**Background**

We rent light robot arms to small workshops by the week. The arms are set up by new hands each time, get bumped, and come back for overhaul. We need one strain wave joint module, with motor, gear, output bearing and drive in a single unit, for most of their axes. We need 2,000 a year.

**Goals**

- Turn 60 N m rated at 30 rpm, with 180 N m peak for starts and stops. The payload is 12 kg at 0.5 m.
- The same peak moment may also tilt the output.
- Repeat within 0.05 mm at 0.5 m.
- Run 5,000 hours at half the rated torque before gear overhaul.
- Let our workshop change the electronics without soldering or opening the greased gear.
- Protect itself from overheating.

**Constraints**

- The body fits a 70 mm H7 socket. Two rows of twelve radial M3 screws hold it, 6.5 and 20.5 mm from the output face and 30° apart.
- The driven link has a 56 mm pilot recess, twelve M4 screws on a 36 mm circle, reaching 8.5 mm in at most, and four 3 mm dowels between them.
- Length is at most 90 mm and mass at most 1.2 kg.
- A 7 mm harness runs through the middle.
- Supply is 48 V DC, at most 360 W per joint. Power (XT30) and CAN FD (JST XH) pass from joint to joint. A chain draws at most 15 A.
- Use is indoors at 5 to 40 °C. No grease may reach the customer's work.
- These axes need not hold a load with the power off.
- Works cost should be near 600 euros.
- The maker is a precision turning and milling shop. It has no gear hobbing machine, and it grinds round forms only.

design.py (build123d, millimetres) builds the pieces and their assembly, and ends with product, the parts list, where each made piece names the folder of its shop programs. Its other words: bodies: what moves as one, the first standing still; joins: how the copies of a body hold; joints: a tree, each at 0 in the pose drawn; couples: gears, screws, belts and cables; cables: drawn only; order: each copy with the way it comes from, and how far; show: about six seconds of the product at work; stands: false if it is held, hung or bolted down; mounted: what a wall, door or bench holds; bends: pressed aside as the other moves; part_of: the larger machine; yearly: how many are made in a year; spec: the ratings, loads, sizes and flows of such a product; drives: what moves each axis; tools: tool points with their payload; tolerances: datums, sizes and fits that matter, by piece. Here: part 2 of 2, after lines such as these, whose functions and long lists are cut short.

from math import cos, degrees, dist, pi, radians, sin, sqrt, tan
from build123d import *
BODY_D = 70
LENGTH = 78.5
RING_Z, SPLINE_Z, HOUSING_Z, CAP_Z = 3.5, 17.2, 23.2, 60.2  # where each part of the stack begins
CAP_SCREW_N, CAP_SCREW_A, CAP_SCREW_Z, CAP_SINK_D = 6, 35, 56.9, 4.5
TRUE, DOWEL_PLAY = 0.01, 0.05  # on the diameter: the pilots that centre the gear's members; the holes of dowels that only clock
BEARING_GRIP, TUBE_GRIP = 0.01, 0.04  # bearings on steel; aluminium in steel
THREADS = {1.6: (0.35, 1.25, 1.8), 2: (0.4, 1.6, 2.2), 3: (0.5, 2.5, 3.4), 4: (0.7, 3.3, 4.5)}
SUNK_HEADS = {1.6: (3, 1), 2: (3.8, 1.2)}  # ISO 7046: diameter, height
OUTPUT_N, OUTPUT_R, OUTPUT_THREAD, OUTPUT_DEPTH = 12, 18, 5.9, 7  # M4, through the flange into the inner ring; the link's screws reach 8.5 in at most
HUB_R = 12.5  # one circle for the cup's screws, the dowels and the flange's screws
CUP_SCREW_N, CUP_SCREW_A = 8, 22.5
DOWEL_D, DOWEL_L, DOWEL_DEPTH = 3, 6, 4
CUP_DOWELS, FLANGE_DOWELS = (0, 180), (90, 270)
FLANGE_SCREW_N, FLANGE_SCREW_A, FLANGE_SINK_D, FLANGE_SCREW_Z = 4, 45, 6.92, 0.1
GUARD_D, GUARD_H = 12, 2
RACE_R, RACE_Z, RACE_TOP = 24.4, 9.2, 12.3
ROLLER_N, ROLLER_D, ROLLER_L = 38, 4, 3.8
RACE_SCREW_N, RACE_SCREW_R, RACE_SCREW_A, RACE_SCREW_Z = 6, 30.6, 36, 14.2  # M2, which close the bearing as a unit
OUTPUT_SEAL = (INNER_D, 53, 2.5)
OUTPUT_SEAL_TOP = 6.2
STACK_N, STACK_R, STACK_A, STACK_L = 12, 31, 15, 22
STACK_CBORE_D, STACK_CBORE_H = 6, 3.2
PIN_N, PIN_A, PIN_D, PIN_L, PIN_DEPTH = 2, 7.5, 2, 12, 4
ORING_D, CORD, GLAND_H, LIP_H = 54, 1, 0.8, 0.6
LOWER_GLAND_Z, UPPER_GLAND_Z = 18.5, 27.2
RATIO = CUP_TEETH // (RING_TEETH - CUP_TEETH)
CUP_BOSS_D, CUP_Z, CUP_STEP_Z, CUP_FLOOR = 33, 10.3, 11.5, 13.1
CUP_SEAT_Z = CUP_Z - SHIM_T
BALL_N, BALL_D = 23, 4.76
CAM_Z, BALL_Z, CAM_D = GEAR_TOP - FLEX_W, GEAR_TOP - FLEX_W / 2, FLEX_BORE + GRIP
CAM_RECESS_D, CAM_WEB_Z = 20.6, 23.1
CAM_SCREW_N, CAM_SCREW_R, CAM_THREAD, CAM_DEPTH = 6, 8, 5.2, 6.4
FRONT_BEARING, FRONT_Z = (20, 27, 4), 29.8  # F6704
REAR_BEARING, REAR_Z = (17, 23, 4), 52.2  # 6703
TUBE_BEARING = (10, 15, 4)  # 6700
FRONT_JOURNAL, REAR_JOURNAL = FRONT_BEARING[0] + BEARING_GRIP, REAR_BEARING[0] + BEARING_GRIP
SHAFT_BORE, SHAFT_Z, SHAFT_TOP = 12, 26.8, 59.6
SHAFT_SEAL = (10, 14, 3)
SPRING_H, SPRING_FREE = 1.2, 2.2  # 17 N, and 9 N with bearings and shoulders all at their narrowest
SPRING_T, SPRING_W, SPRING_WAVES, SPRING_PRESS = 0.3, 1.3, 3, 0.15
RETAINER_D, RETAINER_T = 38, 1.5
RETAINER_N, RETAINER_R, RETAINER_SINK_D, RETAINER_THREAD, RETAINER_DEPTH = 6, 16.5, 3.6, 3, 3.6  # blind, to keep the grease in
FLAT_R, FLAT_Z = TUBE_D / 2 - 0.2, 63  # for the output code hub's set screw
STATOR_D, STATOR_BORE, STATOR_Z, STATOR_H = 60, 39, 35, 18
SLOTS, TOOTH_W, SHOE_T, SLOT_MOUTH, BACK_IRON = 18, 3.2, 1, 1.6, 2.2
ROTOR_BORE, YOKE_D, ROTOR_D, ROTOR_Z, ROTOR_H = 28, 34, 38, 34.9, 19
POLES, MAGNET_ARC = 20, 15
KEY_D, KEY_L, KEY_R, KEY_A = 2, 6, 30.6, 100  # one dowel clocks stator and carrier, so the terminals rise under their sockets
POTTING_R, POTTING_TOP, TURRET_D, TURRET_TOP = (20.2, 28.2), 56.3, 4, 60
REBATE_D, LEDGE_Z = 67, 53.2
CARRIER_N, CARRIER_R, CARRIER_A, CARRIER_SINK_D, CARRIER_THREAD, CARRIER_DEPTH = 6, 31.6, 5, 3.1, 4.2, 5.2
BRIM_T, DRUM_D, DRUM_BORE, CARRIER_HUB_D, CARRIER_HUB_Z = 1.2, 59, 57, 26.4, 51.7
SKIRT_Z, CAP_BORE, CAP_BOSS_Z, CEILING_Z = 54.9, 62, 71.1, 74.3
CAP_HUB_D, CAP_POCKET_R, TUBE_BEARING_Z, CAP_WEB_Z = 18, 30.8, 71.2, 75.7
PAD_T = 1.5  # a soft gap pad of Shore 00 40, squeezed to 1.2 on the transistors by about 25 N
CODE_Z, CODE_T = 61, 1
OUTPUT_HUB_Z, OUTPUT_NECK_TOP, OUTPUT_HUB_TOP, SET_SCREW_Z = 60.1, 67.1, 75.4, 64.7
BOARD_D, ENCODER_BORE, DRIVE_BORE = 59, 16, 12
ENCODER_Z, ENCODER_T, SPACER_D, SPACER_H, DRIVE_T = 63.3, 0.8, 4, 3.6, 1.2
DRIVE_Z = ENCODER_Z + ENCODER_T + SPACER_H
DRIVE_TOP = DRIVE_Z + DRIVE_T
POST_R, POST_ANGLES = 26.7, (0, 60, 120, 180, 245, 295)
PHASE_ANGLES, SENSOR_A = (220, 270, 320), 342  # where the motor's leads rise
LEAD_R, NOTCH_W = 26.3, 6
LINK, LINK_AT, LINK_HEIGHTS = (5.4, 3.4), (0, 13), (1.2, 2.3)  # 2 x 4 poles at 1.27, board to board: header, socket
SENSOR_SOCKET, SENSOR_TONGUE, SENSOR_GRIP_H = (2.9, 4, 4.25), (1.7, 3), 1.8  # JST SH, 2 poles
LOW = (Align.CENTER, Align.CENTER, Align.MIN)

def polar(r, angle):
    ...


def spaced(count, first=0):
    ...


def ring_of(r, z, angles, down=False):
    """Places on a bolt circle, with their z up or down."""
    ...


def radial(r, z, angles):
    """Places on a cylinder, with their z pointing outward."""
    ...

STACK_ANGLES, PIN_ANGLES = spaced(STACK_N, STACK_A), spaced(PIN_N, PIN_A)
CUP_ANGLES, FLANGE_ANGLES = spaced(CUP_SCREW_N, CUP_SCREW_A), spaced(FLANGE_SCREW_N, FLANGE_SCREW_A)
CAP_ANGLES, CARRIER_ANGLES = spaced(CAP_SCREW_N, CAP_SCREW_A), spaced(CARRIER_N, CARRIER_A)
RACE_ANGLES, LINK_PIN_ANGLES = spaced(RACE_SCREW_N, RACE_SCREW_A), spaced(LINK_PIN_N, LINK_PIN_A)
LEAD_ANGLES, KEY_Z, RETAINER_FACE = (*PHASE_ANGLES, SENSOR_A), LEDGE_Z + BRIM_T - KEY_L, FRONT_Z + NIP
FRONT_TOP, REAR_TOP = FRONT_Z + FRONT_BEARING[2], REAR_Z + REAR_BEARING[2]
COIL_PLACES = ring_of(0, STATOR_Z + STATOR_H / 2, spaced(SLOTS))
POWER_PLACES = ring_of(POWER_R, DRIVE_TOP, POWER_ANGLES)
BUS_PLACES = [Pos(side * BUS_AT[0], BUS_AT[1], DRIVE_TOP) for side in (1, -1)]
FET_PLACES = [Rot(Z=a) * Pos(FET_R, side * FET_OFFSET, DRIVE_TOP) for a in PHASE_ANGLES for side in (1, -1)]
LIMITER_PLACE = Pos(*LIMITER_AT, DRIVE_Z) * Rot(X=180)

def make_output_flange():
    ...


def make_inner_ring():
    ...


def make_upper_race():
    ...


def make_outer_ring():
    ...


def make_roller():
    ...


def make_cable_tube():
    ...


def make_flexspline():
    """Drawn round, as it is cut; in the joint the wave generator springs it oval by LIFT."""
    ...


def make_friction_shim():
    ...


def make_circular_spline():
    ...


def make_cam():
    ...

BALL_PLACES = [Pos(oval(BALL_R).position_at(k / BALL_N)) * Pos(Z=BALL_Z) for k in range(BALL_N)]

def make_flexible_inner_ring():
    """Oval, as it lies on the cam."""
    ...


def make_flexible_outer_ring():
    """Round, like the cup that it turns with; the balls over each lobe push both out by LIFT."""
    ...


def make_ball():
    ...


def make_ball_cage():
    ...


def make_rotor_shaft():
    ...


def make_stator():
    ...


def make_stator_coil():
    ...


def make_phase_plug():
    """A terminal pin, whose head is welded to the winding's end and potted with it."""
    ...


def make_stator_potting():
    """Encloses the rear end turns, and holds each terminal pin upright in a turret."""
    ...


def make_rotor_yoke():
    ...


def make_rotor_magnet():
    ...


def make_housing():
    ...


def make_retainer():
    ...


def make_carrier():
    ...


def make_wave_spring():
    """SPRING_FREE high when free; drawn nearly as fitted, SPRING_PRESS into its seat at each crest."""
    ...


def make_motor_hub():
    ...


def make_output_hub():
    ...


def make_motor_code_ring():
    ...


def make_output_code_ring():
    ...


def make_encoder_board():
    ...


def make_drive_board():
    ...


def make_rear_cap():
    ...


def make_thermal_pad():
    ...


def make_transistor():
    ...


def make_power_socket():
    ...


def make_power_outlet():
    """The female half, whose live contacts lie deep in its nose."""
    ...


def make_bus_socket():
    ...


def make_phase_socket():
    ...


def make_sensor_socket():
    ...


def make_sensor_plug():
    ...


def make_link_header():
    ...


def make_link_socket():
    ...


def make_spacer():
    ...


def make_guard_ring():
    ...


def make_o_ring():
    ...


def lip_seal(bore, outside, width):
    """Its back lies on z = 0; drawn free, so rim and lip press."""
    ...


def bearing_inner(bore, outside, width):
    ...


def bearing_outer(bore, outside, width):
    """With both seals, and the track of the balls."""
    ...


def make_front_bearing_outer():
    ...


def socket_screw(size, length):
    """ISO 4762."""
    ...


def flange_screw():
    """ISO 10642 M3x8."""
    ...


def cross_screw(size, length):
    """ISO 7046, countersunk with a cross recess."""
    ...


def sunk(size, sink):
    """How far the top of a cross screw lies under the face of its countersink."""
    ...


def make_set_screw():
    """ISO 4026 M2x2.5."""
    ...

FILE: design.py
def dowel(d, length):
    """ISO 2338, or hardened to ISO 8734."""
    with BuildPart() as part:
        Cylinder(d / 2, length, align=LOW)
        chamfer(part.edges().filter_by(GeomType.CIRCLE), d / 10)
    return part.part


if __name__ == "__main__":
    roller, ball, coil, magnet, o_ring, guard = make_roller(), make_ball(), make_stator_coil(), make_rotor_magnet(), make_o_ring(), make_guard_ring()
    transistor, spacer, phase_socket, phase_plug = make_transistor(), make_spacer(), make_phase_socket(), make_phase_plug()
    bus_socket, race_screw = make_bus_socket(), socket_screw(2, 8)
    cup_screw, stack_screw, cam_screw, board_screw = socket_screw(4, 8), socket_screw(3, STACK_L), socket_screw(2, 8), socket_screw(2, 10)
    cap_screw, retainer_screw, carrier_screw, sunk_screw = cross_screw(2, 4), cross_screw(1.6, 4), cross_screw(1.6, 5), flange_screw()
    hub_dowel, stack_pin = dowel(DOWEL_D + BEARING_GRIP, DOWEL_L), dowel(PIN_D, PIN_L)
    assembly = Compound(children=[
        make_housing(),  # Housing-1
        make_rear_cap(),  # Rear cap-1
        make_circular_spline(),  # Circular spline-1
        make_outer_ring(),  # Outer ring-1
        make_output_flange(),  # Output flange-1
        make_inner_ring(),  # Inner ring-1
        make_upper_race(),  # Upper race-1
        *[Rot(Z=a) * Pos(RACE_R, 0, RACE_Z) * Rot(Y=45 * (-1) ** k) * roller for k, a in enumerate(spaced(ROLLER_N))],  # Roller
        Pos(Z=OUTPUT_SEAL_TOP - OUTPUT_SEAL[2]) * lip_seal(*OUTPUT_SEAL),  # Output seal-1
        Pos(Z=CUP_SEAT_Z) * make_friction_shim(),  # Friction shim-1
        make_flexspline(),  # Flexspline-1
        make_cable_tube(),  # Cable tube-1
        make_cam(),  # Cam-1
        Pos(Z=BALL_Z) * make_flexible_inner_ring(),  # Wave bearing inner ring-1
        Pos(Z=BALL_Z) * make_flexible_outer_ring(),  # Wave bearing outer ring-1
        *[place * ball for place in BALL_PLACES],  # Wave bearing ball
        make_ball_cage(),  # Wave bearing cage-1
        make_rotor_shaft(),  # Rotor shaft-1
        Pos(Z=ROTOR_Z) * make_rotor_yoke(),  # Rotor-1
        *[place * magnet for place in ring_of(0, ROTOR_Z, spaced(POLES))],  # Rotor magnet
        Pos(Z=STATOR_Z) * make_stator(),  # Stator-1
        *[place * coil for place in COIL_PLACES],  # Stator coil
        make_stator_potting(),  # Stator potting-1
        Pos(*polar(KEY_R, KEY_A), KEY_Z) * dowel(KEY_D, KEY_L),  # Stator key-1
        Pos(Z=FRONT_Z) * bearing_inner(*FRONT_BEARING),  # Front bearing inner-1
        Pos(Z=FRONT_Z) * make_front_bearing_outer(),  # Front bearing outer-1
        Pos(Z=REAR_Z) * bearing_inner(*REAR_BEARING),  # Rear bearing inner-1
        Pos(Z=REAR_Z) * bearing_outer(*REAR_BEARING),  # Rear bearing outer-1
        Pos(Z=TUBE_BEARING_Z) * bearing_inner(*TUBE_BEARING),  # Tube bearing inner-1
        Pos(Z=TUBE_BEARING_Z) * bearing_outer(*TUBE_BEARING),  # Tube bearing outer-1
        Pos(Z=FRONT_Z - RETAINER_T) * make_retainer(),  # Retainer-1
        Pos(Z=REAR_TOP + (SPRING_H - SPRING_T) / 2) * make_wave_spring(),  # Wave spring-1
        make_carrier(),  # Carrier-1
        Pos(Z=SHAFT_TOP) * Rot(X=180) * lip_seal(*SHAFT_SEAL),  # Shaft seal-1
        make_motor_hub(),  # Motor code hub-1
        make_output_hub(),  # Output code hub-1
        Pos(Z=CODE_Z) * make_motor_code_ring(),  # Motor code ring-1
        Pos(Z=CODE_Z) * make_output_code_ring(),  # Output code ring-1
        Pos(Z=ENCODER_Z) * make_encoder_board(),  # Encoder board-1
        Pos(Z=DRIVE_Z) * make_drive_board(),  # Drive board-1
        Pos(*LINK_AT, ENCODER_Z + ENCODER_T) * make_link_header(),  # Link header-1
        Pos(*LINK_AT, DRIVE_Z) * make_link_socket(),  # Link socket-1
        *[place * transistor for place in (*FET_PLACES, LIMITER_PLACE)],  # Transistor
        POWER_PLACES[0] * make_power_socket(),  # Power socket-1
        POWER_PLACES[1] * make_power_outlet(),  # Power outlet-1
        *[place * bus_socket for place in BUS_PLACES],  # Bus socket
        *[place * phase_socket for place in ring_of(LEAD_R, DRIVE_Z, PHASE_ANGLES)],  # Phase socket
        *[place * phase_plug for place in ring_of(LEAD_R, 0, PHASE_ANGLES)],  # Phase plug
        Rot(Z=SENSOR_A) * Pos(LEAD_R, 0, DRIVE_TOP) * make_sensor_socket(),  # Thermistor socket-1
        Rot(Z=SENSOR_A) * Pos(LEAD_R, 0, DRIVE_TOP) * make_sensor_plug(),  # Thermistor plug-1
        Pos(Z=CAP_BOSS_Z - PAD_T) * make_thermal_pad(),  # Thermal pad-1
        *[place * spacer for place in ring_of(POST_R, ENCODER_Z + ENCODER_T, POST_ANGLES)],  # Spacer
        *[Pos(Z=z + GLAND_H / 2) * o_ring for z in (LOWER_GLAND_Z, UPPER_GLAND_Z)],  # O-ring
        *[Pos(Z=z) * guard for z in (0, LENGTH - GUARD_H)],  # Guard ring
        *[place * hub_dowel for place in ring_of(HUB_R, CUP_SEAT_Z - DOWEL_DEPTH, CUP_DOWELS) + ring_of(HUB_R, RING_Z + DOWEL_DEPTH, FLANGE_DOWELS, down=True)],  # Hub dowel
        *[place * stack_pin for place in ring_of(STACK_R, (SPLINE_Z + HOUSING_Z - PIN_L) / 2, PIN_ANGLES)],  # Stack dowel
        *[place * cup_screw for place in ring_of(HUB_R, CUP_FLOOR, CUP_ANGLES)],  # Cup screw
        *[place * race_screw for place in ring_of(RACE_SCREW_R, RACE_SCREW_Z, RACE_ANGLES)],  # Race screw
        *[place * stack_screw for place in ring_of(STACK_R, RING_Z + STACK_CBORE_H, STACK_ANGLES, down=True)],  # Stack screw
        *[place * sunk_screw for place in ring_of(HUB_R, FLANGE_SCREW_Z, FLANGE_ANGLES, down=True)],  # Flange screw
        *[place * cam_screw for place in ring_of(CAM_SCREW_R, CAM_WEB_Z, spaced(CAM_SCREW_N), down=True)],  # Cam screw
        *[place * retainer_screw for place in ring_of(RETAINER_R, FRONT_Z - RETAINER_T + sunk(1.6, RETAINER_SINK_D), spaced(RETAINER_N), down=True)],  # Retainer screw
        *[place * carrier_screw for place in ring_of(CARRIER_R, LEDGE_Z + BRIM_T - sunk(1.6, CARRIER_SINK_D), CARRIER_ANGLES)],  # Carrier screw
        *[place * board_screw for place in ring_of(POST_R, DRIVE_TOP, POST_ANGLES)],  # Board screw
        *[place * cap_screw for place in radial(BODY_D / 2 - sunk(2, CAP_SINK_D), CAP_SCREW_Z, CAP_ANGLES)],  # Cap screw
        radial(FLAT_R + 2.5, SET_SCREW_Z, [0])[0] * make_set_screw(),  # Set screw-1
    ])


def copies(name, count):
    return [f"{name}-{k + 1}" for k in range(count)]


def made(name, material, finish, **more):
    return {name: {"folder": name.lower().replace(" ", "_"), "material": material, "finish": finish, **more}}


def bought(name, what, material, finish, grams, **more):
    return {name: {"bought": what, "material": material, "finish": finish, "grams": grams, **more}}


def male(size, length):
    return [{"male": True, "d": size, "pitch": THREADS[size][0], "from": [0, 0, -SUNK_HEADS[size][1]], "to": [0, 0, -length]}]


def put(names, way, travel):
    return {"put": [names] if isinstance(names, str) else names, "from": list(way), "travel": travel}


def roller_step(k):
    """A roller slides into the groove over the outer ring's flank."""
    x, y = polar(sqrt(0.5), spaced(ROLLER_N)[k])
    return {"put": [f"Roller-{k + 1}"], "path": [[4 * x, 4 * y, 4 * sqrt(0.5)], [0, 0, 15]]}


def thermistor_lead(across):
    """From the winding through its slot in the carrier, round the drive board's rim and down into its plug: (radius, height, outward, upward)."""
    def turned(*vector):
        return list(Vector(vector).rotate(Axis.Z, SENSOR_A))
    rim, top = (BOARD_D / 2 + CAP_POCKET_R) / 2, DRIVE_TOP + SENSOR_SOCKET[2] + SENSOR_GRIP_H
    way = [(LEAD_R, POTTING_TOP, 0, 1), (LEAD_R, TURRET_TOP, 0, 1), (rim, DRIVE_Z, 0, 1), (rim, top, 0, 1), ((rim + LEAD_R) / 2, top + (rim - LEAD_R) / 2, -1, 0), (LEAD_R, top, 0, -1)]
    return {"d": 0.6, "finish": "black rubber", "through": [["frame", turned(r, across, z), turned(out, 0, up)] for r, z, out, up in way]}


ABOVE, BELOW = [0, 0, 1], [0, 0, -1]
BLUE, STEEL = "#16264d anodised aluminium", "bearing steel 100Cr6"
STATOR = "frameless motor stator 60 x 18, 48 V, 0.9 N m at 3000 rpm, 2.7 N m peak, potted, with three terminal pins and thermistor"
ROTOR = "frameless motor rotor 38 x 28 x 19, 20 poles"
WAVE_BEARING = "flexible ball bearing 35.8 x 48.2 x 7"
WAVE_PARTS = ["Wave bearing inner ring-1", "Wave bearing cage-1", *copies("Wave bearing ball", BALL_N)]
HUB_DOWELS = copies("Hub dowel", len(CUP_DOWELS + FLANGE_DOWELS))
STATOR_PARTS = ["Stator-1", *copies("Stator coil", SLOTS), "Stator potting-1", *copies("Phase plug", 3)]
ROTOR_PARTS = ["Rotor-1", *copies("Rotor magnet", POLES)]
SOLDERED = [*copies("Transistor", 6), "Power socket-1", "Power outlet-1", *copies("Bus socket", 2), *copies("Phase socket", 3), "Thermistor socket-1"]

product = {
    "name": "Strain wave joint module, 70 mm",
    "yearly": 2000,
    "pieces": {
        **made("Housing", "aluminium 6061-T6", BLUE),
        **made("Rear cap", "aluminium 6061-T6", BLUE),
        **made("Output flange", "aluminium 7075-T6", BLUE),
        **made("Circular spline", "alloy steel 42CrMo4", "blackened steel"),
        **made("Outer ring", STEEL, "blackened steel"),
        **made("Inner ring", STEEL, "steel"),
        **made("Upper race", STEEL, "steel"),
        # The cup is hardened to 42 HRC and yields at 1100 MPa. Its diaphragm flexes by 240 MPa, and sees 275 at 60 N m, 530 at 180 and 670 at 240.
        **made("Flexspline", "alloy steel 42CrMo4", "steel", flexible=True),
        **made("Cam", "alloy steel 42CrMo4", "steel"),  # its oval is finish milled in one set-up with its seat, not ground
        **made("Rotor shaft", "alloy steel 42CrMo4", "steel"),
        **made("Cable tube", "aluminium 7075-T6", "dark grey anodised aluminium"),
        **made("Retainer", "aluminium 5052-H32", "aluminium"),
        **made("Carrier", "aluminium 6061-T6", "aluminium"),
        **made("Motor code hub", "aluminium 7075-T6", "aluminium"),
        **made("Output code hub", "aluminium 7075-T6", "aluminium"),
        **made("Encoder board", "FR4", "green plastic"),
        **made("Drive board", "FR4", "green plastic"),
        **made("Thermal pad", "silicone", "#8fa8c8 rubber"),
        **bought("Roller", "cylindrical bearing roller 4 x 3.8, hardened and ground, in grades of 0.002", STEEL, "steel", 0.37),
        **bought("Friction shim", "diamond-coated friction shim 16 x 30.4 x 0.15, friction 0.5", "spring steel", "dark grey steel", 0.45),
        **bought("Wave bearing inner ring", WAVE_BEARING, STEEL, "steel", 5.5),
        **bought("Wave bearing outer ring", WAVE_BEARING, STEEL, "steel", 6.9, flexible=True),
        **bought("Wave bearing ball", WAVE_BEARING, STEEL, "chrome", 0.44),
        **bought("Wave bearing cage", WAVE_BEARING, "PA6", "#d9c9a0 plastic", 0.5),
        **bought("Stator", STATOR, "electrical steel M270-35A", "dark grey steel", 120),
        **bought("Stator coil", STATOR, "copper", "copper", 3.3),
        **bought("Stator potting", STATOR, "epoxy", "black plastic", 2.8),
        **bought("Phase plug", STATOR, "brass C360", "gold", 0.5),
        **bought("Rotor", ROTOR, "mild steel S235", "steel", 43),
        **bought("Rotor magnet", ROTOR, "NdFeB", "nickel", 1.35),
        **bought("Front bearing inner", "flanged ball bearing F6704-2RS, 20 x 27 x 4", STEEL, "steel", 1.8),
        **bought("Front bearing outer", "flanged ball bearing F6704-2RS, 20 x 27 x 4", STEEL, "steel", 4.5),
        **bought("Rear bearing inner", "ball bearing 6703-2RS, 17 x 23 x 4", STEEL, "steel", 1.5),
        **bought("Rear bearing outer", "ball bearing 6703-2RS, 17 x 23 x 4", STEEL, "steel", 2.6),
        **bought("Tube bearing inner", "ball bearing 6700-2RS C3, 10 x 15 x 4", STEEL, "steel", 0.7),
        **bought("Tube bearing outer", "ball bearing 6700-2RS C3, 10 x 15 x 4", STEEL, "steel", 1.2),
        **bought("Wave spring", f"wave spring washer 20.2 x 22.8 x {SPRING_T}, {SPRING_WAVES} waves, {SPRING_FREE} free", "spring steel", "steel", 0.21, flexible=True),
        **bought("Output seal", "radial lip seal 48 x 53 x 2.5", "rubber NBR", "black rubber", 1.5),  # a seal maker's special for the bearing
        **bought("Shaft seal", "radial lip seal 10 x 14 x 3", "rubber NBR", "black rubber", 0.4),
        **bought("Guard ring", "rubber guard ring 8 x 12 x 2", "rubber NBR", "black rubber", 0.15),
        **bought("Motor code ring", "magnetic nonius code ring 30.5 x 44.5, 32 pole pairs", "ferrite", "#3a302c plastic", 4),
        **bought("Output code ring", "magnetic nonius code ring 15 x 29.5, 32 pole pairs", "ferrite", "#3a302c plastic", 2.5),
        **bought("Transistor", "MOSFET BSC040N10NS5, 100 V 4 mOhm", "epoxy", "black plastic", 0.1),
        **bought("Power socket", "connector XT30UPB-M, 15 A, 30 A peak", "PA6", "yellow plastic", 1),
        **bought("Power outlet", "connector XT30UPB-F, 15 A, 30 A peak", "PA6", "yellow plastic", 1),
        **bought("Bus socket", "connector JST B3B-XH-A", "PA6", "white plastic", 0.3),
        **bought("Phase socket", "bullet connector socket 2 mm, 25 A", "brass C360", "gold", 0.2),
        **bought("Thermistor socket", "connector JST BM02B-SRSS", "PA6", "white plastic", 0.1),
        **bought("Thermistor plug", "connector plug JST SHR-02V", "PA6", "white plastic", 0.05),
        **bought("Link header", "pin header 2 x 4, 1.27 mm", "PA6", "black plastic", 0.1),
        **bought("Link socket", "socket strip 2 x 4, 1.27 mm", "PA6", "black plastic", 0.1),
        **bought("Spacer", "round spacer 2.2 x 4 x 3.6", "brass C360", "brass", 0.27),
        **bought("Cap screw", "countersunk cross screw ISO 7046 M2x4", "stainless steel 304", "stainless steel", 0.12, threads=male(2, 4)),
        **bought("Retainer screw", "countersunk cross screw ISO 7046 M1.6x4", "stainless steel 304", "stainless steel", 0.08, threads=male(1.6, 4)),
        **bought("Carrier screw", "countersunk cross screw ISO 7046 M1.6x5", "stainless steel 304", "stainless steel", 0.09, threads=male(1.6, 5)),
        "O-ring": {"bought": "ORING 54x1"},
        **bought("Hub dowel", "hardened dowel pin ISO 8734 3 m6 x 6", STEEL, "steel", 0.33),
        "Stack dowel": {"bought": "ISO2338 2x12"},
        "Stator key": {"bought": "ISO2338 2x6"},
        # All screws are set in medium threadlocker, which also seals those that reach the grease.
        "Cup screw": {"bought": "ISO4762 M4x8", "finish": "blackened steel"},  # class 12.9, as are the race's, the stack's and the cam's
        "Race screw": {"bought": "ISO4762 M2x8", "finish": "blackened steel"},
        "Stack screw": {"bought": "ISO4762 M3x22", "finish": "blackened steel"},
        "Cam screw": {"bought": "ISO4762 M2x8", "finish": "blackened steel"},
        "Board screw": {"bought": "ISO4762 M2x10"},
        "Flange screw": {"bought": "ISO10642 M3x8", "finish": "blackened steel"},
        "Set screw": {"bought": "ISO4026 M2x2.5"},  # 0.04 N m only, for the tube's thin wall: the flat clocks the hub and the tube's end carries it
    },
    "bodies": {
        "frame": ["Housing-1"],
        "output": ["Output flange-1", "Inner ring-1", "Friction shim-1", "Flexspline-1", "Wave bearing outer ring-1", "Cable tube-1", "Output code hub-1", "Output code ring-1", "Set screw-1",
                   "Tube bearing inner-1", "Guard ring-1", *HUB_DOWELS, *copies("Cup screw", CUP_SCREW_N), *copies("Flange screw", FLANGE_SCREW_N)],
        "rotor": ["Rotor shaft-1", "Cam-1", *WAVE_PARTS, *ROTOR_PARTS, "Front bearing inner-1", "Rear bearing inner-1", "Shaft seal-1",
                  "Motor code hub-1", "Motor code ring-1", *copies("Cam screw", CAM_SCREW_N)],
    },
    "joins": [
        ["Stator-1", "Housing-1", "glue"], ["Stator key-1", "Housing-1", "glue"], ["Rotor-1", "Rotor shaft-1", "glue"],
        ["Motor code ring-1", "Motor code hub-1", "glue"], ["Output code ring-1", "Output code hub-1", "glue"],
        ["Thermal pad-1", "Rear cap-1", "glue"],  # it clings by its own tack
        ["Cable tube-1", "Inner ring-1", "press"], ["Motor code hub-1", "Rotor shaft-1", "press"], ["Wave bearing inner ring-1", "Cam-1", "press"],
        ["Front bearing inner-1", "Rotor shaft-1", "press"], ["Rear bearing inner-1", "Rotor shaft-1", "press"], ["Tube bearing outer-1", "Rear cap-1", "press"],
        ["Output seal-1", "Outer ring-1", "press"], ["Shaft seal-1", "Rotor shaft-1", "press"],
        ["Guard ring-1", "Output flange-1", "glue"], ["Guard ring-2", "Rear cap-1", "glue"],
        *[[pin, "Inner ring-1", "press"] for pin in HUB_DOWELS],
        *[[pin, "Circular spline-1", "press"] for pin in copies("Stack dowel", PIN_N)],
        *[[part, "Drive board-1", "solder"] for part in (*SOLDERED, "Link socket-1", "Transistor-7")],
        ["Link header-1", "Encoder board-1", "solder"],
        # Plugs hold by their sprung contacts and pull off by hand
        ["Thermistor plug-1", "Thermistor socket-1", "press"],
        *[[plug, socket, "press"] for plug, socket in zip(copies("Phase plug", 3), copies("Phase socket", 3))],
    ],
    "joints": [
        {"name": "output", "type": "hinge", "on": "frame", "moves": "output", "at": [0, 0, RACE_Z], "axis": ABOVE},
        {"name": "rotor", "type": "hinge", "on": "frame", "moves": "rotor", "at": [0, 0, FRONT_Z + FRONT_BEARING[2] / 2], "axis": ABOVE},
    ],
    # Each turn of the cam walks the cup two teeth back round the fixed circular spline; the teeth that mesh are the cup's and the spline's
    "couples": [{"follows": "rotor", "drive": "output", "ratio": -RATIO, "between": ["Cam-1", "Flexspline-1"]}],
    "bends": [["Flexspline-1", "Circular spline-1"], *[["Wave bearing outer ring-1", ball] for ball in copies("Wave bearing ball", BALL_N)]],
    "drives": [{"joint": "output", "by": ["Stator-1", "Rotor-1"], "rated": 60, "peak": 180, "speed": 180, "brake": False}],
    "tools": [{"on": "Output flange-1", "at": [0, 0, 0], "payload_kg": 12}],  # a joint is rated by its torque, which is 12 kg at 0.5 m
    # Supply: 48 V, 7.5 A, in at the male XT30 and on at the female; a chain draws 15 A at most. Fuse, brake chopper and stop button are the robot's, upstream.
    #   Behind the XT30s an LM5069 hot-swap controller and a seventh BSC040N10NS5 fill the link at 0.1 A; the bridge stays off until it is full.
    #   The link has 20 ceramic capacitors of 10 uF 100 V and a 5 kW clamp. Over 56 V the controller brakes by shorting the phases.
    #   From it on the drive board: 5 V 0.3 A (LM5164) for the encoders, and from that 3.3 V 0.15 A (MCP1703) for controller and bus.
    # Motor: DRV8353H and six BSC040N10NS5 with 2 mOhm shunts; the stator's three terminal pins rise into 25 A sockets, for 7.5 A rated and 22 A peak.
    # Thermistor in the winding: a pair round the drive board's rim to the JST SH socket and the controller's ADC. A second lies under the bridge.
    #   The rated point is for short duty: the shell and its link shed about 60 W, and the controller limits the current by both thermistors.
    # Motor and output encoders: iC-MU on SPI, through the 2 x 4 link between the boards.
    # Commands: CAN FD in and on at the two JST XH sockets, the last joint's ended by a 120 ohm plug. This version has no brake, and no fan.
    "cables": [thermistor_lead(across) for across in (-0.5, 0.5)],
    "order": [
        {"group": "rotor", "steps": [{"put": ["Rotor shaft-1"]}, put(ROTOR_PARTS, ABOVE, 30), put(["Rear bearing inner-1", "Rear bearing outer-1"], ABOVE, 12)]},
        {"group": "wave generator", "steps": [{"put": ["Cam-1"]}, put([*WAVE_PARTS, "Wave bearing outer ring-1"], ABOVE, 12)]},
        {"group": "motor code", "steps": [{"put": ["Motor code hub-1"]}, put("Motor code ring-1", ABOVE, 4)]},
        {"group": "motor", "steps": [
            {"put": ["Housing-1"]}, put("Stator key-1", ABOVE, 14), put(STATOR_PARTS, ABOVE, 32),
            put(["Front bearing inner-1", "Front bearing outer-1"], BELOW, 12), put("Retainer-1", BELOW, 8), put(copies("Retainer screw", RETAINER_N), BELOW, 12),
            put("@rotor", ABOVE, 38), put("Wave spring-1", ABOVE, 8), put("Carrier-1", ABOVE, 24), put(copies("Carrier screw", CARRIER_N), ABOVE, 16),
            put("@motor code", ABOVE, 18),  # pressed on while the shaft's other end can still be backed
            put("@wave generator", BELOW, 10), put(copies("Cam screw", CAM_SCREW_N), BELOW, 14), put("Shaft seal-1", ABOVE, 10)]},
        {"group": "output code", "steps": [{"put": ["Output code hub-1"]}, put("Output code ring-1", ABOVE, 16)]},
        {"group": "encoder", "steps": [{"put": ["Encoder board-1"]}, put("Link header-1", ABOVE, 5)]},
        {"group": "drive", "steps": [
            {"put": ["Drive board-1"]}, put(SOLDERED, ABOVE, 8), put(["Link socket-1", "Transistor-7"], BELOW, 5)]},
        {"group": "cap", "steps": [
            {"put": ["Rear cap-1"]}, put(["Tube bearing inner-1", "Tube bearing outer-1"], BELOW, 24), put("Thermal pad-1", BELOW, 20), put("Guard ring-2", ABOVE, 5)]},
        {"put": ["Inner ring-1"]}, put(HUB_DOWELS[:2], ABOVE, 10), put(HUB_DOWELS[2:], BELOW, 8), put("Outer ring-1", ABOVE, 16),
        *[roller_step(k) for k in (*range(0, ROLLER_N, 2), *range(1, ROLLER_N, 2))],
        put("Upper race-1", ABOVE, 14), put(copies("Race screw", RACE_SCREW_N), ABOVE, 16), put("Output seal-1", BELOW, 6),
        put("Friction shim-1", ABOVE, 12), put("Flexspline-1", ABOVE, 12), put(copies("Cup screw", CUP_SCREW_N), ABOVE, 25), put("O-ring-1", ABOVE, 12),
        put("Circular spline-1", ABOVE, 12),  # its chamfer and the cup's taper spring the cup oval, into mesh at two places
        put(copies("Stack dowel", PIN_N), ABOVE, 15), put("O-ring-2", ABOVE, 4),
        put("@motor", ABOVE, 12), put(copies("Stack screw", STACK_N), BELOW, 30),
        put("Cable tube-1", BELOW, 66), put("Output flange-1", BELOW, 6), put(copies("Flange screw", FLANGE_SCREW_N), BELOW, 12), put("Guard ring-1", BELOW, 5),
        put("@output code", ABOVE, 18), put("Set screw-1", [1, 0, 0], 35),
        put("@encoder", ABOVE, 15), put(copies("Spacer", len(POST_ANGLES)), ABOVE, 14),
        put("@drive", ABOVE, 16),  # the terminal pins enter first, and guide the link onto its header
        put(copies("Board screw", len(POST_ANGLES)), ABOVE, 22),
        put("Thermistor plug-1", ABOVE, 10), put("@cap", ABOVE, 26), *[put(f"Cap screw-{k + 1}", [*polar(1, a), 0], 8) for k, a in enumerate(CAP_ANGLES)],
    ],
    "show": [{"move": {"output": 180}, "seconds": 1.5}, {"move": {"output": -180}, "seconds": 3}, {"move": {"output": 0}, "seconds": 1.5}],
    "stands": False,
    "mounted": ["Outer ring-1", "Circular spline-1"],
    # Cup and circular spline are measured over pins, the wave generator across its lobes, and the three are matched as a set, within 0.002 of their depth of mesh.
    "tolerances": {"Cam": {"features": [{"at": [(FRONT_JOURNAL + TRUE) / 2, 0, (SHAFT_Z + FRONT_Z) / 2], "size": "H6"}]}},
    "part_of": "robot arm",
    "spec": {"size": [BODY_D, BODY_D, LENGTH], "grams": 1000, "volts": 48, "watts": 360,
             "loads": [{"joint": "output", "newton_metres": 180}], "mates": [["Inner ring-1", f"PCD {2 * OUTPUT_R}"]]},
}
